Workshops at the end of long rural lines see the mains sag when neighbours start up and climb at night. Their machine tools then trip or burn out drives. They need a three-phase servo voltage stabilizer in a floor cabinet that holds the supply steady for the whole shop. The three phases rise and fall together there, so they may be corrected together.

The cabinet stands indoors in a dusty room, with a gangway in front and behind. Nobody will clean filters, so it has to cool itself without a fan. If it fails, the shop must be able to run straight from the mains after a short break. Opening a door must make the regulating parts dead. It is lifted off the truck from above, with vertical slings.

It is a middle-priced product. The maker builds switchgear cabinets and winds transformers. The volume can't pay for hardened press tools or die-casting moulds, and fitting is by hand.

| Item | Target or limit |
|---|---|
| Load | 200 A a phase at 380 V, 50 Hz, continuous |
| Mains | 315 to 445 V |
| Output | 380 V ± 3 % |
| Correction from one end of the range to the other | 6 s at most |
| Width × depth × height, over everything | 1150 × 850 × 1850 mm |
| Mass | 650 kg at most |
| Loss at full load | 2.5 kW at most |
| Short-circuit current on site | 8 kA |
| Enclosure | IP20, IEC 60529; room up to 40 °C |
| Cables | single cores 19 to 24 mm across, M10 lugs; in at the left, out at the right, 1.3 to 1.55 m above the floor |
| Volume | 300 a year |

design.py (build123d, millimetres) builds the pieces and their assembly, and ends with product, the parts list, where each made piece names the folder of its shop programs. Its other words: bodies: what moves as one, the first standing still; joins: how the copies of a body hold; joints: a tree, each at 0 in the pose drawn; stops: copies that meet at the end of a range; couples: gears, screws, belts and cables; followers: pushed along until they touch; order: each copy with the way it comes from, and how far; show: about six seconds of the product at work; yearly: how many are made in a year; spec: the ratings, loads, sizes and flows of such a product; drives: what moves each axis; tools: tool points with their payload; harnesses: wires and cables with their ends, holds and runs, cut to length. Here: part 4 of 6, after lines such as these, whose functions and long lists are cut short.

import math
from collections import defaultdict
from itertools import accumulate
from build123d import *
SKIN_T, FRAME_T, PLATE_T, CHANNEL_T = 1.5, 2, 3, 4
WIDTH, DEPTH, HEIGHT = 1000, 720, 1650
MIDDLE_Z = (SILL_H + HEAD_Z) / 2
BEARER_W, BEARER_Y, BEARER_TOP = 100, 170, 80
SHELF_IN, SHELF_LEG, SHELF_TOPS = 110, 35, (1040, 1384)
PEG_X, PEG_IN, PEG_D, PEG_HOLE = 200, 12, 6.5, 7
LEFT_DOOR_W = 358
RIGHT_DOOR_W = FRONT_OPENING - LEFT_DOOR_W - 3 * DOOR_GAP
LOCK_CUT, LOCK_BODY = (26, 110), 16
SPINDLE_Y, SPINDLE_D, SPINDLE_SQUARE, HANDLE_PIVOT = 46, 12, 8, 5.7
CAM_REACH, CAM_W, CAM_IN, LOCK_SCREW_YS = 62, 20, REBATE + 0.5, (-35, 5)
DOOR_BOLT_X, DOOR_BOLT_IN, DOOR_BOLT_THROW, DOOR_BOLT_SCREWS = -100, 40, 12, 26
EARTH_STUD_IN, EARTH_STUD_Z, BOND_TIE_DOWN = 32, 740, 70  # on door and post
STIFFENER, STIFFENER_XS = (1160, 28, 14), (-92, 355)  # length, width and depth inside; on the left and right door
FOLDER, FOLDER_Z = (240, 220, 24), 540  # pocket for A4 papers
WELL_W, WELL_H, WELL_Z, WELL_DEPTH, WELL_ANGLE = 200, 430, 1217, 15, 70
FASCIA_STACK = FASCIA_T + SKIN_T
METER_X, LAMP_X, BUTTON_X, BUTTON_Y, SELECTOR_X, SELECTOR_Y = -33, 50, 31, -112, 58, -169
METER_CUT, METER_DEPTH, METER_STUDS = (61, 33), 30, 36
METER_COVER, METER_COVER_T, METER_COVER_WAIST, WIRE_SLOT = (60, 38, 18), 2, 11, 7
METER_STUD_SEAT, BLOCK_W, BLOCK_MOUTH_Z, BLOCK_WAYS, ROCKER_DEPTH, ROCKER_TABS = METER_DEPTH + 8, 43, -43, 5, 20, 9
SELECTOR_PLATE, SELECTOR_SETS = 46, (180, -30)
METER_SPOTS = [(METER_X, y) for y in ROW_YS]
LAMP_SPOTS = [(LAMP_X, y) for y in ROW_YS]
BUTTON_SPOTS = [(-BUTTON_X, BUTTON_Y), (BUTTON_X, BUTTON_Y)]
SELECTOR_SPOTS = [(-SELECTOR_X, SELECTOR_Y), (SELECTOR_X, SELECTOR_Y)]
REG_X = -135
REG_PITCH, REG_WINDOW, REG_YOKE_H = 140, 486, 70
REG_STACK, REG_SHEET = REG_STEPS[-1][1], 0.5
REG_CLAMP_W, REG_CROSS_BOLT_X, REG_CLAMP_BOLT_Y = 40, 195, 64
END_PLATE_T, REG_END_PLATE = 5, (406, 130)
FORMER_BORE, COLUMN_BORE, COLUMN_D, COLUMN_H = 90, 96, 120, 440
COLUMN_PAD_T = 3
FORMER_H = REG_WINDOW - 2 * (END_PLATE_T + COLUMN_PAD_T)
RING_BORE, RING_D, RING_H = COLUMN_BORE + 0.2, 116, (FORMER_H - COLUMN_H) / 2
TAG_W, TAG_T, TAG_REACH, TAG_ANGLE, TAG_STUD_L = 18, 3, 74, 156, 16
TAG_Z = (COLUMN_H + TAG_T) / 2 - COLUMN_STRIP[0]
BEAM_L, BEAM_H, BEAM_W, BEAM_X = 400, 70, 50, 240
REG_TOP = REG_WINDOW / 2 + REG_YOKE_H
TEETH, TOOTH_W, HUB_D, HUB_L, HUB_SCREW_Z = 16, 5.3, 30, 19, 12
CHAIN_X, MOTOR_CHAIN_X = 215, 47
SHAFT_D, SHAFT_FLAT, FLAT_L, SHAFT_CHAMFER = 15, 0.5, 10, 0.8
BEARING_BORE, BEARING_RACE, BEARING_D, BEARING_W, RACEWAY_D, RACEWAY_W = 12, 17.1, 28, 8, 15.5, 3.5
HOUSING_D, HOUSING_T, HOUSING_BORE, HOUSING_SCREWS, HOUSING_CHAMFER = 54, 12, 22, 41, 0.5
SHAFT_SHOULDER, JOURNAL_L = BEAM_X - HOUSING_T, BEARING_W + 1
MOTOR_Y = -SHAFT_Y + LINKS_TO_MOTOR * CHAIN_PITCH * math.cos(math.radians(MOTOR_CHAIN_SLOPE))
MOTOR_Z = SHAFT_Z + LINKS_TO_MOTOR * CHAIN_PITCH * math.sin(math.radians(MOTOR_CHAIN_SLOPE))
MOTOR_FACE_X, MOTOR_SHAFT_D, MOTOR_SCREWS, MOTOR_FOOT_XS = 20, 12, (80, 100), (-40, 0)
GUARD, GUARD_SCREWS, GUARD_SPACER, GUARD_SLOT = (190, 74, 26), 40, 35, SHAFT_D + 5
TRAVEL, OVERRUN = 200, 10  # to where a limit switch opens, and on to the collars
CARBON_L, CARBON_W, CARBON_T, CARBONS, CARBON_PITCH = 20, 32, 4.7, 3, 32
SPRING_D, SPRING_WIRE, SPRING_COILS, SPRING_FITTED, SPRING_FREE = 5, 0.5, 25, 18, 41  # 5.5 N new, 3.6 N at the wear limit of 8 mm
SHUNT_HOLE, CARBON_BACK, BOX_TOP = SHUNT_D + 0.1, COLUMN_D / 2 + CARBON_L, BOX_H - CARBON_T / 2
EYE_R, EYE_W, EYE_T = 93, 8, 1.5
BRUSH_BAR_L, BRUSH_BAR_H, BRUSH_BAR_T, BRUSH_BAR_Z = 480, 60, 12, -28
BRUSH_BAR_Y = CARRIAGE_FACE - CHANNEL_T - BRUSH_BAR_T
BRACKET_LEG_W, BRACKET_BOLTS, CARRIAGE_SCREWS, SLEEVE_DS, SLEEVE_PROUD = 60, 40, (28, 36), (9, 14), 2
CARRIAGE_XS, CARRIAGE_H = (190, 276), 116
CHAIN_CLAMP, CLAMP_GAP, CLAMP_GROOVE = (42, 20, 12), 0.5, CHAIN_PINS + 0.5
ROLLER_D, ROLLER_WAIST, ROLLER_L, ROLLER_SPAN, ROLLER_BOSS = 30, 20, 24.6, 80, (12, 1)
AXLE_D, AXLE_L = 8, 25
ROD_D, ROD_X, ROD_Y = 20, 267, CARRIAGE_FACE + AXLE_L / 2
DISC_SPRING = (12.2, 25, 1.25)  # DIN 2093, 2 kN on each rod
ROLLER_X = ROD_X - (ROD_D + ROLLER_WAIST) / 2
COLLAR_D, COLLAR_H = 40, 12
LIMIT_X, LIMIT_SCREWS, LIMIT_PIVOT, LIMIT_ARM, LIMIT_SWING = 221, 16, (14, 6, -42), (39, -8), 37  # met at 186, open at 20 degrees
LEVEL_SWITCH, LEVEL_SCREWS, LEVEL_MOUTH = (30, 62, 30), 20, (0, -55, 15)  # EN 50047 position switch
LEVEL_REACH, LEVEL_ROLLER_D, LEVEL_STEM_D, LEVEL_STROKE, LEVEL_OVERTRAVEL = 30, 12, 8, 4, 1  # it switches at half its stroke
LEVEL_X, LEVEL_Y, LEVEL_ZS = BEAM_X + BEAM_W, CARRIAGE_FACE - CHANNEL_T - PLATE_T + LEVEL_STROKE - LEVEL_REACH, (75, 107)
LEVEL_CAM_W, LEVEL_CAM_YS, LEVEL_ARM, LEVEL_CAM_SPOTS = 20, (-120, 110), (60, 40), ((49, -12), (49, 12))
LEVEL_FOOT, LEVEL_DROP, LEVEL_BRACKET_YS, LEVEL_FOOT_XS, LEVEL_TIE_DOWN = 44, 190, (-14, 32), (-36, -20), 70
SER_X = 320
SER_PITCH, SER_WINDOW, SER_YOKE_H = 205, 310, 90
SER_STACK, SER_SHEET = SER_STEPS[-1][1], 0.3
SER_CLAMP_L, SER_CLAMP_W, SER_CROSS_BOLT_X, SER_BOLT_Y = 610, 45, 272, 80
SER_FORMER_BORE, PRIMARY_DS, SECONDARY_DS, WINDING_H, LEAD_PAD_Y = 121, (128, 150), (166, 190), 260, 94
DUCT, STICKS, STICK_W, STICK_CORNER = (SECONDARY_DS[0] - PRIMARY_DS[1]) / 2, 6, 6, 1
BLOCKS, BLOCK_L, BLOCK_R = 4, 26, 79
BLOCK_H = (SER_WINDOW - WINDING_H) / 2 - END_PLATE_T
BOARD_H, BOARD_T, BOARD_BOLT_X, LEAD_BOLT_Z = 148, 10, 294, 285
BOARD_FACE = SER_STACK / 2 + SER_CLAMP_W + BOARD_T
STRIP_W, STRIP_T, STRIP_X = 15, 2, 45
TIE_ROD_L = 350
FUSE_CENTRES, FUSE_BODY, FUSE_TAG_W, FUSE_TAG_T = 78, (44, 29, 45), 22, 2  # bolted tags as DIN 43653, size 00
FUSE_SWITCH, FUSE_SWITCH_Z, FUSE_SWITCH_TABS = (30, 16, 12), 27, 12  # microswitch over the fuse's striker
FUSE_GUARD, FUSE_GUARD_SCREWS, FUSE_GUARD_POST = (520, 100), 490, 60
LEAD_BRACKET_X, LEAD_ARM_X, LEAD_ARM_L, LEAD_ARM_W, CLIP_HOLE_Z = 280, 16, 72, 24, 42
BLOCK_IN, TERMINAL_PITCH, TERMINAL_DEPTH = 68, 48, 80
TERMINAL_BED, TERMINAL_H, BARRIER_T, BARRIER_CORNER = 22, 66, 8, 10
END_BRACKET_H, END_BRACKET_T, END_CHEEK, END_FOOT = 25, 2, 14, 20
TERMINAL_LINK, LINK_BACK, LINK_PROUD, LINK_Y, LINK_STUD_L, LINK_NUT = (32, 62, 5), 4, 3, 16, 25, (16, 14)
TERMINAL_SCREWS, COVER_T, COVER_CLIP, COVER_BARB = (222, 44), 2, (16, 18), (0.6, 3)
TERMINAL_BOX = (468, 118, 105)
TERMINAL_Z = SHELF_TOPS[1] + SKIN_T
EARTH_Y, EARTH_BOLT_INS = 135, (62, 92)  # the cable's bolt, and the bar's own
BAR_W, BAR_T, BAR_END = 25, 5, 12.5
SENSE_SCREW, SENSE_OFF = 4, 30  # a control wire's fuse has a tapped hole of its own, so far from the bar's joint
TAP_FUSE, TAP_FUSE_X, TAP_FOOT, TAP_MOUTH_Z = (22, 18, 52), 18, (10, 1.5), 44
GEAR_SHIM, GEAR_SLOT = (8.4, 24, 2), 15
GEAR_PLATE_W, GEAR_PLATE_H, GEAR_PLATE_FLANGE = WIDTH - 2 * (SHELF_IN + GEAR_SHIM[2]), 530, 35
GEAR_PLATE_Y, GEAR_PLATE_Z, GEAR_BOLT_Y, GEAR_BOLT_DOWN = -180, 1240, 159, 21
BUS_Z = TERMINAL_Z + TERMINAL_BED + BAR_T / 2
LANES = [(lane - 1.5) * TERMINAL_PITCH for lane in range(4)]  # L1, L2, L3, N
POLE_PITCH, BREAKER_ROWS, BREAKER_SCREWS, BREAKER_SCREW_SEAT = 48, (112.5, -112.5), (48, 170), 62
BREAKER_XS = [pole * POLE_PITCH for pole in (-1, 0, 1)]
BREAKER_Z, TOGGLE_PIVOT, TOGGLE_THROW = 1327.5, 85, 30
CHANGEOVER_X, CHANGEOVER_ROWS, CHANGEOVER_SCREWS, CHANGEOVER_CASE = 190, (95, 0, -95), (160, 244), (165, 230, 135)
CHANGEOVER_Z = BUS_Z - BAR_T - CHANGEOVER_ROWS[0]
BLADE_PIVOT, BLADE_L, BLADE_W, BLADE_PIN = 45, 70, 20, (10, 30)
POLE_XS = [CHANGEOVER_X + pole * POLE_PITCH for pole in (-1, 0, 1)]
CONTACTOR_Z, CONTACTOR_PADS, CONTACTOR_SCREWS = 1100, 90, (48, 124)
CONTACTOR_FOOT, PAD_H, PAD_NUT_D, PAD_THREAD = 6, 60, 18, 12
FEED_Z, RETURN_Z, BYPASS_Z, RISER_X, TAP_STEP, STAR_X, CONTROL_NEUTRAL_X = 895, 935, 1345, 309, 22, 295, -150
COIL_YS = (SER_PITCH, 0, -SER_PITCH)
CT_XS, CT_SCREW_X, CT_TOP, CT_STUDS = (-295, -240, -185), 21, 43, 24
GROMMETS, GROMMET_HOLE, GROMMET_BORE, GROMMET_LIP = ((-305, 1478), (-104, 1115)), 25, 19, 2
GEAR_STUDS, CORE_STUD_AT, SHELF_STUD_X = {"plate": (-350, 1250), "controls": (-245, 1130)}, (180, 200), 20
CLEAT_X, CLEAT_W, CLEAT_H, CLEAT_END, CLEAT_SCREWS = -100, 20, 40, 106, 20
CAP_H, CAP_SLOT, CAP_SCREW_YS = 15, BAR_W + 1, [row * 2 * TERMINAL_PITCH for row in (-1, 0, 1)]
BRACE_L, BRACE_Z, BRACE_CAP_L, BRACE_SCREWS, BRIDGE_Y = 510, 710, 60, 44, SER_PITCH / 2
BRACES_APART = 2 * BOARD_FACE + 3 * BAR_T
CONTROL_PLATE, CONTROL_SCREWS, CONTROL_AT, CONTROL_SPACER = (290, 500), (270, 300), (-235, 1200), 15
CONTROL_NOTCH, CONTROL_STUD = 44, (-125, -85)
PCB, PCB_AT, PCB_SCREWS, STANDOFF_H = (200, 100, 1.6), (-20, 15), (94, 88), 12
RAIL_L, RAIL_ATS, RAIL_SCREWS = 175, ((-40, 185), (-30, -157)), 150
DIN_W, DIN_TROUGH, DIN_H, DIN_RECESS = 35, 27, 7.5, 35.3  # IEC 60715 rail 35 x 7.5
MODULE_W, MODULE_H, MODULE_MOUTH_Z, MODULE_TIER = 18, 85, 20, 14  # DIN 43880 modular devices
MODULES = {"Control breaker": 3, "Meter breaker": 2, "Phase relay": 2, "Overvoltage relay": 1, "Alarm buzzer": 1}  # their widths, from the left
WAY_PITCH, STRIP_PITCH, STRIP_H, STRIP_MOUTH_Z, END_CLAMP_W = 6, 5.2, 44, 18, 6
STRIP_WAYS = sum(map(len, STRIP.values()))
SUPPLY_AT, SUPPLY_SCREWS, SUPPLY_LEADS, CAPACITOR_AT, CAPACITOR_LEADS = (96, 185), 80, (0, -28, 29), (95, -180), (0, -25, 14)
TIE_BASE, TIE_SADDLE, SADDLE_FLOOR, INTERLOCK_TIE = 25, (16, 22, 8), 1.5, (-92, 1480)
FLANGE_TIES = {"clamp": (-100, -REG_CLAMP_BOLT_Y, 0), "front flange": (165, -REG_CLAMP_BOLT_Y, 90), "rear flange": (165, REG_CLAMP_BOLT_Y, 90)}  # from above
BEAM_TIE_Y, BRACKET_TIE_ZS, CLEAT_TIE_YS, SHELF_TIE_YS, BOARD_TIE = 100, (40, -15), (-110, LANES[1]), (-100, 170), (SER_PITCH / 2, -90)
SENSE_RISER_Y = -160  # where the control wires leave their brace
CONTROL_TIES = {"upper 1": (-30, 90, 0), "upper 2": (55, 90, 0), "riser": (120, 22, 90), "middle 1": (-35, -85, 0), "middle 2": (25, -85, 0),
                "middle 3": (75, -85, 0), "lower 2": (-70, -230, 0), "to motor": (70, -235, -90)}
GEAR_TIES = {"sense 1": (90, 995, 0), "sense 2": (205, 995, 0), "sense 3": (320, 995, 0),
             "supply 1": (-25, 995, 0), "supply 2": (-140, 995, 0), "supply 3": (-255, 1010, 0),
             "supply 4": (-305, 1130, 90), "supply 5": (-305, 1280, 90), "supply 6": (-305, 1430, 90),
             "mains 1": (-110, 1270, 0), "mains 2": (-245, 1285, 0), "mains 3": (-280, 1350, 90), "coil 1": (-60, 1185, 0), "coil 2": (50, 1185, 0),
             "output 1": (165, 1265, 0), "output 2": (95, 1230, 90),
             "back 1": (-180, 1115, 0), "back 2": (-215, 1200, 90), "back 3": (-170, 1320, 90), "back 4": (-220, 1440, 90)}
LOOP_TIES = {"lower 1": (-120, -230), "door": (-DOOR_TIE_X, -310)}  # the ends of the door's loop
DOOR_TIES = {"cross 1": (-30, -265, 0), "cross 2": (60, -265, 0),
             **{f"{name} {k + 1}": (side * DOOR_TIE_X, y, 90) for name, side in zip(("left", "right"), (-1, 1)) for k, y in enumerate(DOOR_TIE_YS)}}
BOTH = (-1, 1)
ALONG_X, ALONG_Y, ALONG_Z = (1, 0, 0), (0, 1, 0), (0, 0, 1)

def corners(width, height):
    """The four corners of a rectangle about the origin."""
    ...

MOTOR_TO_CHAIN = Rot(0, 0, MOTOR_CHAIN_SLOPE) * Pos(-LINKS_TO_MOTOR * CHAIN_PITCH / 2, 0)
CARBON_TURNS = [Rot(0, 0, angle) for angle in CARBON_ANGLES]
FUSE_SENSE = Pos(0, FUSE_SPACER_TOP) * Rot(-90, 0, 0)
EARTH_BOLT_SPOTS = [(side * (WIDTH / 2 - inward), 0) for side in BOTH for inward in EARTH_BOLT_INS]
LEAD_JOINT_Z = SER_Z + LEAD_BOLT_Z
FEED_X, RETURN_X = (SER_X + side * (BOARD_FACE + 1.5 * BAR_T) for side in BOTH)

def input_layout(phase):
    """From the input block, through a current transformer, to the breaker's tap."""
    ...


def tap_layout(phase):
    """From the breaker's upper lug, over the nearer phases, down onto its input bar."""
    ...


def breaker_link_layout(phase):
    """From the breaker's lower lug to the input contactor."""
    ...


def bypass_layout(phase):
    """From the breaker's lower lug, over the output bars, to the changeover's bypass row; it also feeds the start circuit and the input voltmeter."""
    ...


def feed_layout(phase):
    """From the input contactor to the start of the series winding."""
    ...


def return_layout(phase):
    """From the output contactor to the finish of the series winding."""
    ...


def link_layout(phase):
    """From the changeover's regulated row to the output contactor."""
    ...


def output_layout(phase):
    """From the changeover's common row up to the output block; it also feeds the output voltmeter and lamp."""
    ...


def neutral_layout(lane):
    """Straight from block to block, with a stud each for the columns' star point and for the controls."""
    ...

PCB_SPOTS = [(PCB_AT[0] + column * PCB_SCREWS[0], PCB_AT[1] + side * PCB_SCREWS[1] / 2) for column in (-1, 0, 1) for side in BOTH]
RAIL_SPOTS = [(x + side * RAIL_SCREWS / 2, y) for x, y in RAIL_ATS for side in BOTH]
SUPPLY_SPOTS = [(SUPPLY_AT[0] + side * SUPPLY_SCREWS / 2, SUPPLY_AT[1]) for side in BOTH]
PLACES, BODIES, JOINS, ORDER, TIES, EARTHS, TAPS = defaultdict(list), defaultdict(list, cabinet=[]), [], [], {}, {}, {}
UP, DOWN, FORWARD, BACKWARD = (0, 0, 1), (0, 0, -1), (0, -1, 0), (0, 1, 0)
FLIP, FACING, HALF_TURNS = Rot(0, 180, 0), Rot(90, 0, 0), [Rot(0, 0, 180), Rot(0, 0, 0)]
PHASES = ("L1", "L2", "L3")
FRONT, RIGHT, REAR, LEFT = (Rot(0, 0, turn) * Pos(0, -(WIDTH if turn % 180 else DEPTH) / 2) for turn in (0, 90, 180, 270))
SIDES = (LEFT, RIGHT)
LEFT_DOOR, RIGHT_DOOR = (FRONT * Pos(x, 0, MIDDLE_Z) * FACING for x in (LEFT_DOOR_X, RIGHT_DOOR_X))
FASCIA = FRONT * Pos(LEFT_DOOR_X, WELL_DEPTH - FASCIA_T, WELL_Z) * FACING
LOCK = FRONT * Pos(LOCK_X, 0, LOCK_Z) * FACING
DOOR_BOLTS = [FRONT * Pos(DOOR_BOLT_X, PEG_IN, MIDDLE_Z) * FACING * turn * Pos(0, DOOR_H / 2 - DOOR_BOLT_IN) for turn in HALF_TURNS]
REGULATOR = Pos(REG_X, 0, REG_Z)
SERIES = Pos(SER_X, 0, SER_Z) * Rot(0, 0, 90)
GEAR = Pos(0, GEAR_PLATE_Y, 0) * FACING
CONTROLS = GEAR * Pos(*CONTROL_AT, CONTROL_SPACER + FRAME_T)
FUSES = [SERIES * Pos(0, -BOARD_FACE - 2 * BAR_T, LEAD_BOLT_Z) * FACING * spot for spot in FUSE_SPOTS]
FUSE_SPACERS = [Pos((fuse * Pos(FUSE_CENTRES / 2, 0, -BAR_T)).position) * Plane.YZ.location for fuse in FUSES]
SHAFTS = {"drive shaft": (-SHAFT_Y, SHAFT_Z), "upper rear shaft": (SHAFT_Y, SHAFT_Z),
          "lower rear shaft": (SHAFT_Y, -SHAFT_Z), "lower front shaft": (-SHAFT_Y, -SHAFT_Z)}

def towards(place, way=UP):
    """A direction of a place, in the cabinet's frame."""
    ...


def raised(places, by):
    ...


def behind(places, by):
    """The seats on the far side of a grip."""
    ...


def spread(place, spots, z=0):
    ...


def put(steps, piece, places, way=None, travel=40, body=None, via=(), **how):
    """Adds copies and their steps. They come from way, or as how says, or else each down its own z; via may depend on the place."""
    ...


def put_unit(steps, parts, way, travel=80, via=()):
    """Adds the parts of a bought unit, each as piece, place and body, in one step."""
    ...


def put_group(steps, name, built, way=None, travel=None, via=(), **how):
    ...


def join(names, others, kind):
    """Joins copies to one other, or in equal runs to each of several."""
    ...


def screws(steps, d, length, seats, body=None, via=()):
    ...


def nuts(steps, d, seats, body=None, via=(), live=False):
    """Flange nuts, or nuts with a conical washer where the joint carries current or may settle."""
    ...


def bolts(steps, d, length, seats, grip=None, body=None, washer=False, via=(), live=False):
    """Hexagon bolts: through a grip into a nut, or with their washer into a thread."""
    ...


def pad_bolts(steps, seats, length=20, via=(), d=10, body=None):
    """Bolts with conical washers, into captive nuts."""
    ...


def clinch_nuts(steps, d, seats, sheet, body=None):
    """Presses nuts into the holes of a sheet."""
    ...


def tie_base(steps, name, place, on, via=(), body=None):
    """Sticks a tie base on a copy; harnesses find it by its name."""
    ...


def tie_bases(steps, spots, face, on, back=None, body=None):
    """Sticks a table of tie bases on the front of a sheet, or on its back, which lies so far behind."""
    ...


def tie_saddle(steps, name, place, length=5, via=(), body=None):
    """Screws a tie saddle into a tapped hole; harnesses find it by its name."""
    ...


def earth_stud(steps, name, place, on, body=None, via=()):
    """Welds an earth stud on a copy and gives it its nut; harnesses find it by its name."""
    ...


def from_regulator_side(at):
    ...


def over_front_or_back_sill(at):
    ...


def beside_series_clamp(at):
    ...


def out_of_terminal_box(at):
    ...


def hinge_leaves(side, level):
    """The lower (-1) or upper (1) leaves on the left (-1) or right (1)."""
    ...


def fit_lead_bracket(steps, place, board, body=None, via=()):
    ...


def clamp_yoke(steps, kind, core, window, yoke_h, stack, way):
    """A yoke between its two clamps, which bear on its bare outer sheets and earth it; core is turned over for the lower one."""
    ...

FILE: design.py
def build_series_transformer():
    steps, half, lower = [], SER_WINDOW / 2, SERIES * FLIP
    coils = [SERIES * Pos(y, 0) for y in COIL_YS]
    cross = [Pos(side * SER_CROSS_BOLT_X, -SER_STACK / 2 - CHANNEL_T, half + SER_YOKE_H / 2) * FACING for side in BOTH]
    ties = corners(SER_PITCH, 2 * SER_BOLT_Y)
    yokes = clamp_yoke(steps, "Series", lower, SER_WINDOW, SER_YOKE_H, SER_STACK, None)
    bolts(steps, 12, 140, [lower * seat for seat in cross], SER_STACK + 2 * CHANNEL_T, washer=True)
    plates = put(steps, "Series end plate", [lower * Pos(0, 0, half - END_PLATE_T / 2)], UP)
    limbs = put(steps, "Series limb", [coils[0], coils[2] * Rot(0, 0, 180)], travel=120) + put(steps, "Series middle limb", coils[1:2], travel=120)
    blocks = []
    for phase, coil in zip(PHASES, coils):
        built = []
        former = put(built, "Series former", [coil])
        primary = put(built, "Primary winding", [coil], in_place="wound")  # each end of a strip is brazed clear of the coil, then laid down
        join(put(built, "Primary lead", spread(coil, [(-STRIP_X, 0), (STRIP_X, 0)])), primary, "solder")
        duct = PolarLocations((PRIMARY_DS[1] + SECONDARY_DS[0]) / 4, STICKS).local_locations
        sticks = [put(built, "Duct stick", [coil * spot], towards(coil * spot, ALONG_X))[0] for spot in duct]
        secondary = put(built, "Secondary winding", [coil], in_place="wound")
        join(put(built, "Start lead", [coil], towards(coil, BACKWARD)), secondary, "solder")
        join(put(built, "Finish lead", [coil * Rot(0, 0, 180)], towards(coil, FORWARD)), secondary, "solder")
        spots = PolarLocations(BLOCK_R, BLOCKS).local_locations
        blocks.append(put(built, "Press block", [coil * end * spot * Pos(0, 0, (WINDING_H + BLOCK_H) / 2) for end in (FLIP, Pos()) for spot in spots]))
        join(former + sticks, primary, "glue")
        join(blocks[-1], primary, "glue")
        join(blocks[-1], secondary, "glue")
        put_group(steps, f"series coil {phase}", built, UP, 430)
    put(steps, "Tie rod", spread(SERIES, ties, TIE_ROD_L / 2), travel=500)
    nuts(steps, 10, spread(lower, ties, half + CHANNEL_T))
    plates += put(steps, "Series end plate", [SERIES * Pos(0, 0, half - END_PLATE_T / 2)], travel=200)
    yokes += clamp_yoke(steps, "Series", SERIES, SER_WINDOW, SER_YOKE_H, SER_STACK, UP)
    bolts(steps, 12, 140, [SERIES * seat for seat in cross], SER_STACK + 2 * CHANNEL_T, washer=True)
    nuts(steps, 10, spread(SERIES, ties, half + CHANNEL_T))
    join(2 * limbs, yokes, "glue")
    for some in blocks:
        join(some, plates, "glue")
    for turn, board in zip(HALF_TURNS, ("Terminal board", "Fuse board")):
        face = SERIES * turn * Pos(0, -BOARD_FACE) * FACING
        sheet = put(steps, board, [face * Pos(0, LEAD_BOLT_Z)], UP, 200)
        bolts(steps, 8, 60, spread(face, [(side * BOARD_BOLT_X, half + SER_YOKE_H / 2) for side in BOTH]))
        join(put(steps, "Board sleeve M10", behind(spread(face, [(y, LEAD_BOLT_Z) for y in COIL_YS]), 0)), sheet, "press")
    join(put(steps, "Board sleeve M10", behind([fuse * Pos(FUSE_CENTRES / 2, 0) for fuse in FUSES], 2 * BAR_T)), ["Fuse board-1"], "press")
    terminals = [coil * Pos(side * STRIP_X, BOARD_FACE + STRIP_T, LEAD_BOLT_Z) * Rot(-90, 0, 0) for coil in coils for side in BOTH]
    join(put(steps, "Board sleeve M6", behind(terminals, STRIP_T)), ["Terminal board-1"], "press")
    pad_bolts(steps, terminals, 16, d=6)
    tie_saddle(steps, "series board", Pos(SER_X - BOARD_FACE, BOARD_TIE[0], LEAD_JOINT_Z + BOARD_TIE[1]) * Rot(0, -90, 0), 12)
    return steps


def build_holder(place, body):
    steps, pockets = [], [place * turn for turn in CARBON_TURNS]
    bracket = put(steps, "Brush bracket", [place], body=body)
    join(put(steps, "Brush box", [place], body=body), bracket, "solder")
    leg = place * Pos(0, BRUSH_BAR_Y - PLATE_T, BRUSH_BAR_Z) * FACING
    clinch_nuts(steps, 8, [leg], bracket, body)
    clinch_nuts(steps, 6, spread(leg, [(end * BRACKET_BOLTS / 2, 0) for end in BOTH]), bracket, body)
    for pocket in pockets:
        built, mouth = [], towards(pocket, FORWARD)
        put(steps, "Carbon spring", [pocket * Pos(0, CARBON_BACK, (SPRING_D - CARBON_T) / 2 + 0.1) * Rot(-90, 0, 0)], mouth, body=body)
        carbon = put(built, "Carbon", [pocket], body=body)
        join(put(built, "Shunt", [pocket], body=body), carbon, "glue")  # set in with conducting cement
        put_group(steps, carbon[0].lower(), built, mouth, 40)
    screws(steps, 4, 6, [pocket * Pos(0, EYE_R, BOX_TOP + EYE_T) for pocket in pockets], body)
    return steps


def build_carriage(side, body):
    steps, out = [], towards(side, BACKWARD)
    bar = side * Pos(0, BRUSH_BAR_Y, BRUSH_BAR_Z) * Rot(-90, 0, 0)
    beam = put(steps, "Brush bar", [bar], body=body)
    sleeves = spread(bar, [(column * REG_PITCH, 0) for column in (-1, 0, 1)])
    join(put(steps, "Contact sleeve", sleeves, body=body), beam, "glue")  # so that they stay when a holder is changed
    plates = [bar * turn * Pos(CHAIN_X, 0, BRUSH_BAR_T + CHANNEL_T) for turn in HALF_TURNS]
    put(steps, "Carriage plate", plates, body=body)
    screws(steps, 6, 16, behind([seat for plate in plates for seat in spread(plate, corners(*CARRIAGE_SCREWS))], BRUSH_BAR_T + CHANNEL_T), body)
    axles = [plate * Pos(ROLLER_X - CHAIN_X, end * ROLLER_SPAN / 2) for plate in plates for end in BOTH]
    for roller in raised(axles, AXLE_L / 2):
        put(steps, "Guide roller", [roller], body=f"roller {len(PLACES['Guide roller']) + 1}")
    put(steps, "Roller axle", axles, body=body)
    put(steps, "Lock nut M6", behind(axles, CHANNEL_T), travel=22, body=body)
    if body == "front brushes":
        cam = plates[1] * Pos(0, 0, -CHANNEL_T - PLATE_T) * Rot(180, 0, 0)
        put(steps, "Level cam", [cam], body=body)
        screws(steps, 4, 8, spread(cam, LEVEL_CAM_SPOTS), body)
    for phase, column in zip(PHASES, (-1, 0, 1)):
        put_group(steps, f"{body} {phase}", build_holder(side * Pos(column * REG_PITCH, 0), body), towards(side, FORWARD), 60)
    pad_bolts(steps, [sleeve * Pos(end * BRACKET_BOLTS / 2, 0, BRUSH_BAR_T) for sleeve in sleeves for end in BOTH], 25, d=6, body=body)
    pad_bolts(steps, raised(sleeves, BRUSH_BAR_T + SLEEVE_PROUD), 30, d=8, body=body)
    fit_lead_bracket(steps, bar * Pos(math.copysign(REG_PITCH / 2, -out[1]), 0, BRUSH_BAR_T), BRUSH_BAR_T, body)
    return steps


def fit_sprocket(steps, piece, place, way, travel, length, body):
    put(steps, piece, [place], way, travel, body)
    seat = place * Pos(0, (SHAFT_D if piece == "Sprocket" else MOTOR_SHAFT_D) / 2 - SHAFT_FLAT + length, -HUB_SCREW_Z) * Rot(-90, 0, 0)
    put(steps, f"Set screw M5x{length}", [seat], travel=12, body=body)


def build_shaft(name):
    steps, axis = [], REGULATOR * Pos(0, *SHAFTS[name]) * Plane.YZ.location
    shaft = put(steps, "Cross shaft", [axis], body=name)
    if name == "drive shaft":
        fit_sprocket(steps, "Sprocket", axis * Pos(0, 0, MOTOR_CHAIN_X), None, 240, 8, name)
    for end in (axis * FLIP, axis):
        fit_sprocket(steps, "Sprocket", end * Pos(0, 0, CHAIN_X), None, 60, 8, name)
        seat = end * Pos(0, 0, SHAFT_SHOULDER)
        inner, outer = put_unit(steps, [("Bearing inner ring", seat, name), ("Bearing outer ring", seat, None)], towards(end), 30)
        join([inner], shaft, "press")
        put(steps, "Wave washer", raised([seat], BEARING_W))
        put(steps, "Bearing housing", [end * Pos(0, 0, BEAM_X)])
    return steps


def fit_level_switches(steps):
    front = REGULATOR * HALF_TURNS[0]
    bracket, outward = front * Pos(LEVEL_X, REG_CLAMP_BOLT_Y, REG_WINDOW / 2), Rot(0, 90, 0)
    put(steps, "Level bracket", [bracket], DOWN, 20)
    screws(steps, 5, 10, behind(spread(bracket, [(x, 0) for x in LEVEL_FOOT_XS]), PLATE_T), via=[(0, 60, 0), (-100, 0, 0)])
    for z, pressed, body in zip(LEVEL_ZS, (LEVEL_STROKE, 0), ("low level", "high level")):
        switch = front * Pos(LEVEL_X, LEVEL_Y, z) * outward
        put_unit(steps, [("Level switch", switch, None), ("Level plunger", switch * Pos(0, -pressed), body)], BACKWARD, 40)
        screws(steps, 4, 35, spread(switch, [(side * LEVEL_SCREWS / 2, 0) for side in BOTH], LEVEL_SWITCH[2]))
    tie_saddle(steps, "level 1", bracket * Pos(0, 0, -LEVEL_TIE_DOWN) * outward)
    tie_saddle(steps, "level 2", front * Pos(ROD_X, 0, REG_TOP) * FLIP, via=[(-100, 0, 0)])

def build_regulator():
    steps, half, lower = [], REG_WINDOW / 2, REGULATOR * FLIP
    columns = [REGULATOR * Pos(column * REG_PITCH, 0) for column in (-1, 0, 1)]
    cross = [Pos(side * REG_CROSS_BOLT_X, -REG_STACK / 2 - CHANNEL_T, half + REG_YOKE_H / 2) * FACING for side in BOTH]
    rods = [REGULATOR * turn * Pos(side * ROD_X, ROD_Y) for turn in HALF_TURNS for side in BOTH]

    def close_end(end, way):
        yoke = clamp_yoke(steps, "Regulator", end, REG_WINDOW, REG_YOKE_H, REG_STACK, way)
        bolts(steps, 10, 110, [end * seat for seat in cross], REG_STACK + 2 * CHANNEL_T, washer=True)
        for side in BOTH:
            built, place = [], end * Rot(0, 0, 90 * side)
            beam = put(built, "Beam", [place * Pos(0, BEAM_X, REG_TOP + BEAM_H / 2)])
            clinch_nuts(built, 8, spread(place, [(edge * REG_CLAMP_BOLT_Y, ROD_X) for edge in BOTH], REG_TOP + CHANNEL_T), beam)
            put_group(steps, beam[0].lower(), built, towards(end), 60)
        bolts(steps, 8, 20, behind(spread(end, corners(2 * ROD_X, 2 * REG_CLAMP_BOLT_Y), REG_TOP), CHANNEL_T), via=from_regulator_side)
        return yoke

    def set_collars(level):
        collars = raised(rods, BRUSH_BAR_Z + level * (TRAVEL + OVERRUN + (CARRIAGE_H + COLLAR_H) / 2))
        put(steps, "Stop collar", collars, travel=700)
        put(steps, "Set screw M5x10", [collar * Pos(0, COLLAR_D / 2) * Rot(-90, 0, 0) for collar in collars], travel=12)

    yokes = close_end(lower, None)
    plates = put(steps, "Regulator end plate", [lower * Pos(0, 0, half - END_PLATE_T / 2)], UP)
    limbs = put(steps, "Regulator limb", columns)
    put(steps, "Column pad", raised(columns, -FORMER_H / 2 - COLUMN_PAD_T), travel=520)
    for phase, column in zip(PHASES, columns):
        built = []
        former = put(built, "Column former", [column])
        coil = put(built, "Column coil", [column], in_place="wound")
        join(coil + put(built, "Column ring", [column * end * Pos(0, 0, (COLUMN_H + RING_H) / 2) for end in (FLIP, Pos())]), former, "glue")
        tags = [column * Rot(0, 0, TAG_ANGLE) * Pos(0, 0, end * TAG_Z) for end in BOTH]
        lugs = put(built, "Column tag", tags, towards(tags[0], ALONG_X))
        join(lugs, coil, "solder")
        studs = [tag * Pos(TAG_REACH, 0) * end * Pos(0, 0, -TAG_T / 2) for tag, end in zip(tags, (FLIP, Pos()))]
        join([put(built, "Clinch stud", [stud], towards(stud, DOWN))[0] for stud in studs], lugs, "press")
        nuts(built, 6, raised(studs, TAG_T), live=True)
        put_group(steps, f"column {phase}", built, UP, 520)
    put(steps, "Column pad", raised(columns, FORMER_H / 2))
    put(steps, "Guide rod", rods, travel=620)
    nuts(steps, 12, spread(lower, corners(2 * ROD_X, 2 * ROD_Y), REG_TOP + CHANNEL_T))
    set_collars(-1)
    for turn, body in zip(HALF_TURNS, ("front brushes", "rear brushes")):
        put_group(steps, body, build_carriage(REGULATOR * turn, body), UP, 450)
    set_collars(1)
    plates += put(steps, "Regulator end plate", [REGULATOR * Pos(0, 0, half - END_PLATE_T / 2)], travel=120)
    yokes += close_end(REGULATOR, UP)
    put(steps, "Disc spring", raised(rods, REG_TOP + CHANNEL_T), travel=24)
    put(steps, "Nut M12", raised(rods, REG_TOP + CHANNEL_T + DISC_SPRING[2]), travel=22)
    join(2 * limbs, yokes, "glue")
    for k in range(3):
        pads = [f"Column pad-{k + 1}", f"Column pad-{k + 4}"]
        join(pads, plates, "glue")
        join(pads, [f"Column ring-{2 * k + 1}", f"Column ring-{2 * k + 2}"], "glue")

    for name, (y, z) in SHAFTS.items():
        put_group(steps, name, build_shaft(name), BACKWARD if y > 0 else FORWARD, 150)
    screws(steps, 5, 12, [housing * Pos(side * HOUSING_SCREWS / 2, 0, CHANNEL_T) for housing in PLACES["Bearing housing"] for side in BOTH])
    put(steps, "Motor bracket", [REGULATOR * Pos(0, 0, REG_TOP)], travel=100)
    bolts(steps, 8, 16, spread(REGULATOR, [(x, side * REG_CLAMP_BOLT_Y) for x in MOTOR_FOOT_XS for side in BOTH], REG_TOP + CHANNEL_T))
    motor = REGULATOR * Pos(MOTOR_FACE_X, MOTOR_Y, MOTOR_Z) * Plane.YZ.location
    put_unit(steps, [("Gearmotor", motor, None), ("Motor shaft", motor, "motor shaft")], towards(motor, DOWN), 60)
    screws(steps, 6, 16, spread(motor, corners(*MOTOR_SCREWS), CHANNEL_T))
    wheel = motor * Pos(0, 0, MOTOR_CHAIN_X - MOTOR_FACE_X)
    fit_sprocket(steps, "Motor sprocket", wheel, None, 40, 10, "motor shaft")
    put(steps, "Motor chain", [wheel * MOTOR_TO_CHAIN], in_place="opened")
    guard, posts = motor * MOTOR_TO_CHAIN * Pos(0, 0, CHANNEL_T), [(side * GUARD_SCREWS / 2, 0) for side in BOTH]
    put(steps, "Guard spacer", spread(guard, posts))
    put(steps, "Chain guard", raised([guard], GUARD_SPACER + SKIN_T), towards(guard, ALONG_Y), GUARD[1] + 20)
    screws(steps, 5, 10, spread(guard, posts, GUARD_SPACER + SKIN_T))
    put(steps, "Lift chain", [REGULATOR * Pos(side * CHAIN_X, 0) * Plane.YZ.location for side in BOTH], in_place="opened")
    for k, body in enumerate(("front brushes", "rear brushes")):  # with both bars level
        ends = PLACES["Carriage plate"][2 * k:2 * k + 2]
        put(steps, "Chain clamp", ends, body=body)
        screws(steps, 6, 20, [end * Pos(side * CARRIAGE_SCREWS[0] / 2, 0, CLAMP_GAP + CHAIN_CLAMP[2]) for end in ends for side in BOTH], body)
    for turn, body in zip(HALF_TURNS, ("raise limit", "lower limit")):
        switch = REGULATOR * turn * Pos(LIMIT_X, REG_CLAMP_BOLT_Y, half)
        put_unit(steps, [("Limit switch", switch, None), ("Limit lever", switch * Pos(LIMIT_PIVOT), body)], towards(switch, ALONG_X), 100)
        screws(steps, 4, 35, behind(spread(switch, [(0, side * LIMIT_SCREWS / 2) for side in BOTH]), 30), via=[(0, 0, -20), towards(switch, (100, 0, 0))])
    fit_level_switches(steps)
    web_y, web_z = REG_STACK / 2 + CHANNEL_T, (REG_WINDOW + REG_YOKE_H) / 2
    for name, side, level in (("star", 1, -1), ("feed", 1, 1), ("limit", -1, 1)):
        for k in range(3):
            tie_saddle(steps, f"{name} {k + 1}", REGULATOR * Pos((k - 1) * REG_PITCH, side * web_y, level * web_z) * Rot(-90 * side, 0, 0))
    for name, (x, y, angle) in FLANGE_TIES.items():
        tie_saddle(steps, name, REGULATOR * Pos(x, y, REG_TOP) * Rot(0, 0, angle))
    for k, z in enumerate(BRACKET_TIE_ZS):
        tie_saddle(steps, f"bracket {k + 1}", REGULATOR * Pos(MOTOR_FACE_X, -REG_CLAMP_BOLT_Y, MOTOR_Z + z) * Rot(0, -90, 0), via=[(-10, 0, 0), (0, -150, 0)])
    tie_saddle(steps, "beam", REGULATOR * Pos(ROD_X, BEAM_TIE_Y, REG_TOP) * FLIP, via=[(100, 0, 0)])
    return steps


def build_controls():
    steps, plate = [], CONTROLS
    base = put(steps, "Control plate", [plate])
    earth_stud(steps, "control plate", plate * Pos(CONTROL_STUD), base[0])
    join(put(steps, "Standoff", spread(plate, PCB_SPOTS, -FRAME_T), BACKWARD), base, "press")
    rails = put(steps, "DIN rail", spread(plate, RAIL_ATS))
    screws(steps, 4, 6, spread(plate, RAIL_SPOTS, 1))
    upper, lower = spread(plate, RAIL_ATS, DIN_H)
    for (piece, width), end in zip(MODULES.items(), accumulate(MODULES.values())):
        join(put(steps, piece, [upper * Pos((end - (width + sum(MODULES.values())) / 2) * MODULE_W, 0)]), rails[:1], "snap")
    join(put(steps, "Terminal strip", [lower]), rails[1:], "snap")
    for rail, place, width in zip(rails, (upper, lower), (sum(MODULES.values()) * MODULE_W, STRIP_WAYS * STRIP_PITCH)):
        join(put(steps, "End clamp", spread(place, [(side * (width + END_CLAMP_W) / 2, 0) for side in BOTH])), [rail], "snap")
    put(steps, "Control transformer", [plate * Pos(SUPPLY_AT)], travel=100)
    put(steps, "Motor capacitor", [plate * Pos(CAPACITOR_AT) * Rot(0, 0, 180)], travel=100)
    screws(steps, 4, 6, spread(plate, SUPPLY_SPOTS, 1.5) + spread(plate, [CAPACITOR_AT], 3))
    put(steps, "Control board", [plate * Pos(*PCB_AT, STANDOFF_H - FRAME_T)], travel=100)
    screws(steps, 3, 6, spread(plate, PCB_SPOTS, STANDOFF_H - FRAME_T + PCB[2]))
    tie_bases(steps, CONTROL_TIES, plate, base[0])
    tie_saddle(steps, "lower 1", plate * Pos(LOOP_TIES["lower 1"]))
    return steps


def put_bar(steps, piece, layout, phase, **how):
    return put(steps, piece, [Pos(layout(phase)[0][0])], **how)


def lap_seats(layout, hole, out):
    """Where the bolts of one hole bear on the three phases' bars."""
    return raised([Plane(layout(phase)[2][hole][0], z_dir=out).location for phase in range(3)], BAR_T / 2)


def bolt_pads(steps, layout, hole, out=BACKWARD):
    """Bolts the three phases' bars to a breaker, switch or contactor."""
    pad_bolts(steps, lap_seats(layout, hole, out))


def build_switchgear():
    steps, back = [], Pos(0, 0, -PLATE_T) * FLIP
    plate = put(steps, "Switchgear plate", [GEAR * Pos(0, GEAR_PLATE_Z)])
    for name, spot in GEAR_STUDS.items():
        earth_stud(steps, name, GEAR * Pos(spot) * back, plate[0])
    tie_bases(steps, GEAR_TIES, GEAR, plate[0], back=PLATE_T)
    join(put(steps, "Grommet", spread(GEAR, GROMMETS)), plate, "snap")
    put(steps, "Bar cleat", [Pos(CLEAT_X, 0, BUS_Z - BAR_T / 2)], BACKWARD)
    screws(steps, 6, 16, spread(GEAR, [(CLEAT_X, BUS_Z - (BAR_T + CLEAT_H + side * CLEAT_SCREWS) / 2) for side in BOTH]))
    breaker = GEAR * Pos(BREAKER_XS[1], BREAKER_Z)
    toggle = breaker * Pos(0, 0, TOGGLE_PIVOT) * Rot(-TOGGLE_THROW / 2, 0, 0)
    put_unit(steps, [("Breaker", breaker, None), ("Breaker toggle", toggle, "breaker toggle")], FORWARD)
    screws(steps, 6, 70, spread(breaker, corners(*BREAKER_SCREWS), BREAKER_SCREW_SEAT))
    switch = GEAR * Pos(CHANGEOVER_X, CHANGEOVER_Z)
    blades = [("Changeover blade", GEAR * Pos(x, CHANGEOVER_Z, BLADE_PIVOT), "changeover") for x in POLE_XS]
    put_unit(steps, [("Changeover", switch, None), *blades, ("Changeover handle", switch * Pos(0, 0, BLADE_PIVOT), "changeover")], FORWARD, 200)
    screws(steps, 6, 25, spread(switch, corners(*CHANGEOVER_SCREWS), 20))
    for piece, x, layout in (("Input contactor", BREAKER_XS[1], breaker_link_layout), ("Contactor", CHANGEOVER_X, link_layout)):
        foot = GEAR * Pos(x, CONTACTOR_Z) * back
        put(steps, piece, [foot], travel=300)
        screws(steps, 6, 10, spread(foot, corners(*CONTACTOR_SCREWS), CONTACTOR_FOOT))
        for phase in range(3):
            put_bar(steps, "Link bar", layout, phase, way=BACKWARD, travel=300)
        bolt_pads(steps, layout, 1)
    bolt_pads(steps, link_layout, 0, UP)
    spacers = spread(GEAR * Pos(CONTROL_AT), corners(*CONTROL_SCREWS))
    put(steps, "Control spacer", spacers, travel=160)
    put_group(steps, "controls", build_controls(), FORWARD, 160)
    screws(steps, 6, 10, raised(spacers, CONTROL_SPACER + FRAME_T))
    tie_base(steps, "over breaker", GEAR * Pos(INTERLOCK_TIE) * Rot(0, 0, 90), plate[0])
    for k, y in enumerate(CLEAT_TIE_YS):
        tie_base(steps, f"cleat {k + 1}", Pos(CLEAT_X - CLEAT_W / 2, y, BUS_Z - (BAR_T + CLEAT_H) / 2 - 5) * Rot(0, -90, 0) * Rot(0, 0, 90), "Bar cleat-1")
    return steps


def fit_braces(steps, out):
    braces = [Pos(x - BAR_T / 2, 0, BRACE_Z) * Plane.YZ.location for x in (FEED_X, RETURN_X)]
    for brace, via in zip(braces, ([out], [(100, 0, 0)])):
        put(steps, "Bar brace", [brace], (-1, 0, 0), 10, via=[out])
        caps = spread(brace, [(y, 0) for y in COIL_YS])
        put(steps, "Brace cap", caps, via=via)
        screws(steps, 5, 25, [cap * Pos(side * BRACE_SCREWS / 2, 0, CLAMP_GAP + CAP_H) for cap in caps for side in BOTH], via=via)
    tie_saddle(steps, "sense riser", braces[1] * Pos(SENSE_RISER_Y, 0, -CAP_H) * FLIP * Rot(0, 0, 90), 12, via=[(0, -300, 0)])
    bridge = Pos(SER_X - (BAR_T + CAP_H) / 2, BRIDGE_Y, BRACE_Z + CLEAT_W / 2)
    put(steps, "Cable bridge", [bridge], travel=10, via=[(WIDTH / 2, 0, 0)])
    screws(steps, 5, 25, spread(bridge, [(side * BRACES_APART / 2, 0) for side in BOTH], CAP_H), via=[(0, 0, 35), (-15, 0, 0), out])


def fit_taps(steps, nets, seats, way, via=()):
    """Screws the fuses of some control wires on their bars, each with its body that way from its foot; harnesses find them by their nets."""
    places = [Plane(seat.position, x_dir=way, z_dir=towards(seat)).location for seat in seats]
    TAPS.update(zip(nets, put(steps, "Tap fuse", places, travel=20, via=via)))
    screws(steps, SENSE_SCREW, 6, raised(places, TAP_FOOT[1]))


def fit_fuses(steps):
    for fuse, spacer in zip(FUSES, FUSE_SPACERS):  # one tag shares the bolt of the return bar's joint
        put(steps, "Fuse spacer", [spacer], travel=80)
        switch = Pos(fuse.position) * Plane.YZ.location * Pos(0, (FUSE_BODY[1] + FUSE_SWITCH[1]) / 2, FUSE_SWITCH_Z)
        put_unit(steps, [("Column fuse", fuse, None), *(("Fuse tag", fuse * turn, None) for turn in HALF_TURNS), ("Fuse switch", switch, None)], ALONG_X)
    tags = [fuse * Pos(side * FUSE_CENTRES / 2, 0, FUSE_TAG_T) for fuse in FUSES for side in BOTH]
    pad_bolts(steps, tags, 30)
    fit_taps(steps, ("U", "V", "W"), [spacer * FUSE_SENSE for spacer in FUSE_SPACERS], (-1, 0, 0), via=[(-60, 0, 0), (0, -600, 0)])


def fit_terminals(steps):
    """Each box is pushed in over the bars' ends, and its block under them; all is bolted from the side."""
    blocks = [wall * Pos(0, BLOCK_IN, TERMINAL_Z) for wall in SIDES]
    for wall, block in zip(SIDES, blocks):
        out, links = towards(wall, FORWARD), spread(block, [(lane, LINK_BACK) for lane in LANES], TERMINAL_BED)
        put(steps, "Terminal box", [wall * Pos(0, SHELF_IN, SHELF_TOPS[1] + TERMINAL_BOX[1] / 2) * FACING * FLIP], out, 150)
        put_unit(steps, [("Terminal block", block, None), *(("Terminal link", link, None) for link in links),
                         *(("Terminal bracket", block * turn, None) for turn in HALF_TURNS)], out, 150)
        over = [(0, 0, 22), *out_of_terminal_box(block.position)]
        bolts(steps, 6, 12, spread(block, corners(*TERMINAL_SCREWS), END_BRACKET_T), via=over)
        pad_bolts(steps, [link * Pos(0, LINK_Y, BAR_T) for link in links], via=over)
        nuts(steps, 10, [link * Pos(0, -LINK_Y) for link in links], via=out_of_terminal_box, live=True)
    earth = Pos(0, EARTH_Y, TERMINAL_Z)
    put(steps, "Earth bar", [earth], towards(LEFT, FORWARD), WIDTH)
    pad_bolts(steps, spread(earth, EARTH_BOLT_SPOTS, BAR_T), 25, out_of_terminal_box)
    for k, block in enumerate(blocks):
        join(put(steps, "Terminal cover", [block], UP, COVER_CLIP[1] + 2, via=out_of_terminal_box), [f"Terminal block-{k + 1}"], "snap")


def fit_power(steps):
    put_group(steps, "series transformer", build_series_transformer(), path=[(0, 0, 65), (-25, 0, 0), (0, -750, 0)])
    bolts(steps, 10, 25, spread(Pos(SER_X, 0), corners(2 * SER_BOLT_Y, 2 * BEARER_Y), BEARER_TOP + CHANNEL_T), via=beside_series_clamp)
    put_group(steps, "regulator", build_regulator(), path=[(0, 0, 65), (30, 0, 0), (0, -650, 0)])
    bolts(steps, 10, 25, spread(Pos(REG_X, 0), corners(2 * ROD_X, 2 * BEARER_Y), BEARER_TOP + CHANNEL_T), via=over_front_or_back_sill)
    put_group(steps, "switchgear", build_switchgear(), path=[(0, 0, -45), (0, -520, 0)])
    seats = [Pos(side * (GEAR_PLATE_W / 2 - PLATE_T), -GEAR_BOLT_Y, top - GEAR_BOLT_DOWN) * Rot(0, -90 * side, 0) for side in BOTH for top in SHELF_TOPS]
    put(steps, "Plate shim", behind(seats, PLATE_T), BACKWARD)
    bolts(steps, 8, 25, seats, 2 * PLATE_T + GEAR_SHIM[2], washer=True)

    out = (0, 750, 0)  # the bars come in through the open back
    for phase in (2, 1, 0):
        put_bar(steps, f"Feed bar {PHASES[phase]}", feed_layout, phase, path=[(0, 5, 0), (-12, 0, 0), out])
        put_bar(steps, f"Return bar {PHASES[phase]}", return_layout, phase, path=[(0, 65, 0), (0, 0, 33), (-80, 0, 0), out])
        built = []
        put_bar(built, f"Output bar {PHASES[phase]}", output_layout, phase)
        fit_taps(built, [f"OUT{phase + 1}"], [lap_seats(output_layout, 1, DOWN)[phase]], BACKWARD)
        put_group(steps, f"output {PHASES[phase]}", built, path=[(0, 0, 40), out])
    bolt_pads(steps, feed_layout, 0)
    pad_bolts(steps, lap_seats(feed_layout, 1, (-1, 0, 0)), 30, [(-14, 0, 0), out])
    bolt_pads(steps, return_layout, 0)
    fit_fuses(steps)
    fit_braces(steps, out)
    bolt_pads(steps, output_layout, 0, UP)
    for side, turn in zip(BOTH, HALF_TURNS):
        fit_lead_bracket(steps, SERIES * Pos(side * LEAD_BRACKET_X, BOARD_FACE, LEAD_BOLT_Z) * Rot(-90, 0, 0) * turn, BOARD_T, via=[(0, side * 120, 0)])
    for phase in range(3):
        put_bar(steps, f"Bypass bar {PHASES[phase]}", bypass_layout, phase, path=[(0, 0, 3), out])
    pad_bolts(steps, lap_seats(bypass_layout, 0, UP), 25, [(-150, 0, 0), out])
    bolt_pads(steps, bypass_layout, 1, UP)
    fit_taps(steps, ("IN1", "IN2"), lap_seats(bypass_layout, 2, UP)[:2], BACKWARD, via=[(-150, 0, 0), out])
    for phase in range(3):
        built, ct = [], Pos(CT_XS[phase], LANES[phase], BUS_Z)
        put_bar(built, f"Input bar {PHASES[phase]}", input_layout, phase)
        put(built, "Current transformer", [ct], (-1, 0, 0), 240)
        screws(built, 5, 16, [ct * Pos(CT_SCREW_X, 0, BAR_T / 2 + 16)])
        put(built, "Nut M4", spread(ct, [(0, side * CT_STUDS / 2) for side in BOTH], CT_TOP))
        put_group(steps, f"input {PHASES[phase]}", built, path=[(0, 0, 40), out])
    put_bar(steps, "Neutral bar", neutral_layout, 3, path=[(0, 0, 40), out])
    bolts(steps, 8, 20, [Pos(x, LANES[3], BUS_Z + BAR_T / 2) for x in (STAR_X, CONTROL_NEUTRAL_X)], BAR_T, live=True)
    for phase in range(3):
        put_bar(steps, f"Tap bar {PHASES[phase]}", tap_layout, phase, path=[(0, 0, 20), out])
    bolt_pads(steps, tap_layout, 0, UP)
    bolts(steps, 10, 25, lap_seats(tap_layout, 1, UP), 2 * BAR_T, washer=True, live=True)
    fit_terminals(steps)
    for name, y, top in (("sense shelf", SHELF_TIE_YS[0], SHELF_TOPS[0]), ("lower shelf", SHELF_TIE_YS[1], SHELF_TOPS[0]), ("upper shelf", SHELF_TIE_YS[1], SHELF_TOPS[1])):
        tie_saddle(steps, name, Pos(WIDTH / 2 - SHELF_IN, y, top - GEAR_BOLT_DOWN) * Rot(0, -90, 0) * Rot(0, 0, 90 * (y < 0)), via=[out])
    cleat = Pos(CLEAT_X, 0, BUS_Z - BAR_T / 2)
    put(steps, "Cleat cap", [cleat], travel=300)
    screws(steps, 5, 25, spread(cleat, [(0, y) for y in CAP_SCREW_YS], CAP_H))
    guard, posts = SERIES * Pos(0, -BOARD_FACE, LEAD_BOLT_Z) * FACING, [(side * FUSE_GUARD_SCREWS / 2, 0) for side in BOTH]
    put(steps, "Guard post", spread(guard, posts), travel=80)
    put(steps, "Fuse guard", raised([guard], FUSE_GUARD_POST))
    screws(steps, 6, 10, spread(guard, posts, FUSE_GUARD_POST + COVER_T))


def weld_door(piece, place, side, width, body):
    steps = []
    door = put(steps, piece, [place], body=body)
    join(put(steps, "Hinge leaf", hinge_leaves(side, 1), (side, 0, 0), body=body), door, "weld")
    rib = FRONT * Pos(STIFFENER_XS[side > 0], SKIN_T, MIDDLE_Z) * FACING * Rot(0, 0, 90)
    join(put(steps, "Door stiffener", [rib], BACKWARD, body=body), door, "weld")
    stud = place * Pos(side * (width / 2 - EARTH_STUD_IN), EARTH_STUD_Z - MIDDLE_Z, -SKIN_T) * FLIP
    earth_stud(steps, body, stud, door[0], body)
    return steps, door, stud * Pos(0, -BOND_TIE_DOWN) * Rot(0, 0, 90)


def build_left_door():
    body = "left door"
    steps, door, bond_tie = weld_door("Left door", LEFT_DOOR, -1, LEFT_DOOR_W, body)
    well = put(steps, "Instrument well", [FASCIA * Pos(0, 0, -FASCIA_STACK)], BACKWARD, body=body)
    loop = LEFT_DOOR * Pos(0, WELL_Z - MIDDLE_Z, -SKIN_T) * Pos(LOOP_TIES["door"]) * Rot(0, 0, 90)
    pads = [*raised(DOOR_BOLTS, PEG_IN - SKIN_T), loop * Pos(DOOR_BOLT_SCREWS / 2, 0)]
    join(well + put(steps, "Bolt pad", pads, BACKWARD, body=body), door, "weld")
    tie_saddle(steps, "door", behind([loop], CHANNEL_T)[0], body=body)
    tie_base(steps, f"{body} bond", bond_tie, door[0], body=body)
    put(steps, "Instrument plate", [FASCIA], body=body)
    meters = spread(FASCIA, METER_SPOTS)
    for meter in meters:
        case, dial, glass = put_unit(steps, [(piece, meter, body) for piece in ("Meter case", "Meter dial", "Meter glass")], FORWARD)
        join([glass], [case], "glue")
    put(steps, "Meter strap", [meters[2] * Pos(0, 0, -FASCIA_STACK) * Rot(0, 0, 90)], BACKWARD, 60, body)
    put(steps, "Nut M4", behind([meter * Pos(side * METER_STUDS / 2, 0) for meter in meters for side in BOTH], METER_STUD_SEAT), body=body)
    for lamp, colour in zip(spread(FASCIA, LAMP_SPOTS), ("Green", "Red", "Green", "Amber", "Green")):
        put_unit(steps, [("Lamp body", lamp, body), (f"{colour} lens", lamp, body)], FORWARD)
    for button, turn, name in zip(spread(FASCIA, BUTTON_SPOTS), HALF_TURNS, ("Start button", "Stop button")):
        put_unit(steps, [("Button body", button * turn, body), (name, button, name.lower())], FORWARD)
    selectors, necks = spread(FASCIA, SELECTOR_SPOTS), []
    for selector, angle, kind, name in zip(selectors, SELECTOR_SETS, ("Jog", "Selector"), ("jog switch", "voltmeter selector")):
        necks += put_unit(steps, [(f"{kind} plate", selector, body), (f"{kind} knob", selector * Rot(0, 0, angle), name)], FORWARD)[:1]
    put(steps, "Ring nut", behind(spread(FASCIA, LAMP_SPOTS + BUTTON_SPOTS + SELECTOR_SPOTS), FASCIA_STACK), travel=60, body=body)
    join(put(steps, "Selector block", [place * turn for place, turn in zip(selectors, HALF_TURNS)], BACKWARD, 60, body), necks, "clamp")
    rocker = FASCIA * Pos(0, SELECTOR_Y)
    join(put_unit(steps, [("Rocker case", rocker, body), ("Rocker", rocker, "rocker")], FORWARD)[:1], well, "snap")
    tie_bases(steps, DOOR_TIES, LEFT_DOOR * Pos(0, WELL_Z - MIDDLE_Z), door[0], back=SKIN_T, body=body)
    put(steps, "Meter cover", raised(meters, -METER_DEPTH - SKIN_T), BACKWARD, body=body)  # once the door is wired
    screws(steps, 4, 12, behind(meters, METER_DEPTH + SKIN_T + METER_COVER_T), body)
    return steps


def build_right_door():
    body = "right door"
    steps, door, bond_tie = weld_door("Right door", RIGHT_DOOR, 1, RIGHT_DOOR_W, body)
    tie_base(steps, f"{body} bond", bond_tie, door[0], body=body)
    join(put(steps, "Document pocket", [RIGHT_DOOR * Pos(0, FOLDER_Z - MIDDLE_Z, -SKIN_T) * FLIP], body=body), door, "glue")
    put_unit(steps, [("Lock case", LOCK, body), ("Lock cylinder", LOCK, body), ("Lock spindle", LOCK * Pos(0, SPINDLE_Y), "lock"),
                     ("Lock handle", LOCK * Pos(0, SPINDLE_Y, HANDLE_PIVOT), "lock handle")], FORWARD)
    put(steps, "Lock strap", [LOCK * Pos(0, sum(LOCK_SCREW_YS) / 2, -SKIN_T) * Rot(0, 0, 90)], BACKWARD, body=body)
    screws(steps, 5, 10, behind(spread(LOCK, [(0, y) for y in LOCK_SCREW_YS]), LOCK_BODY + SKIN_T), body)
    return steps
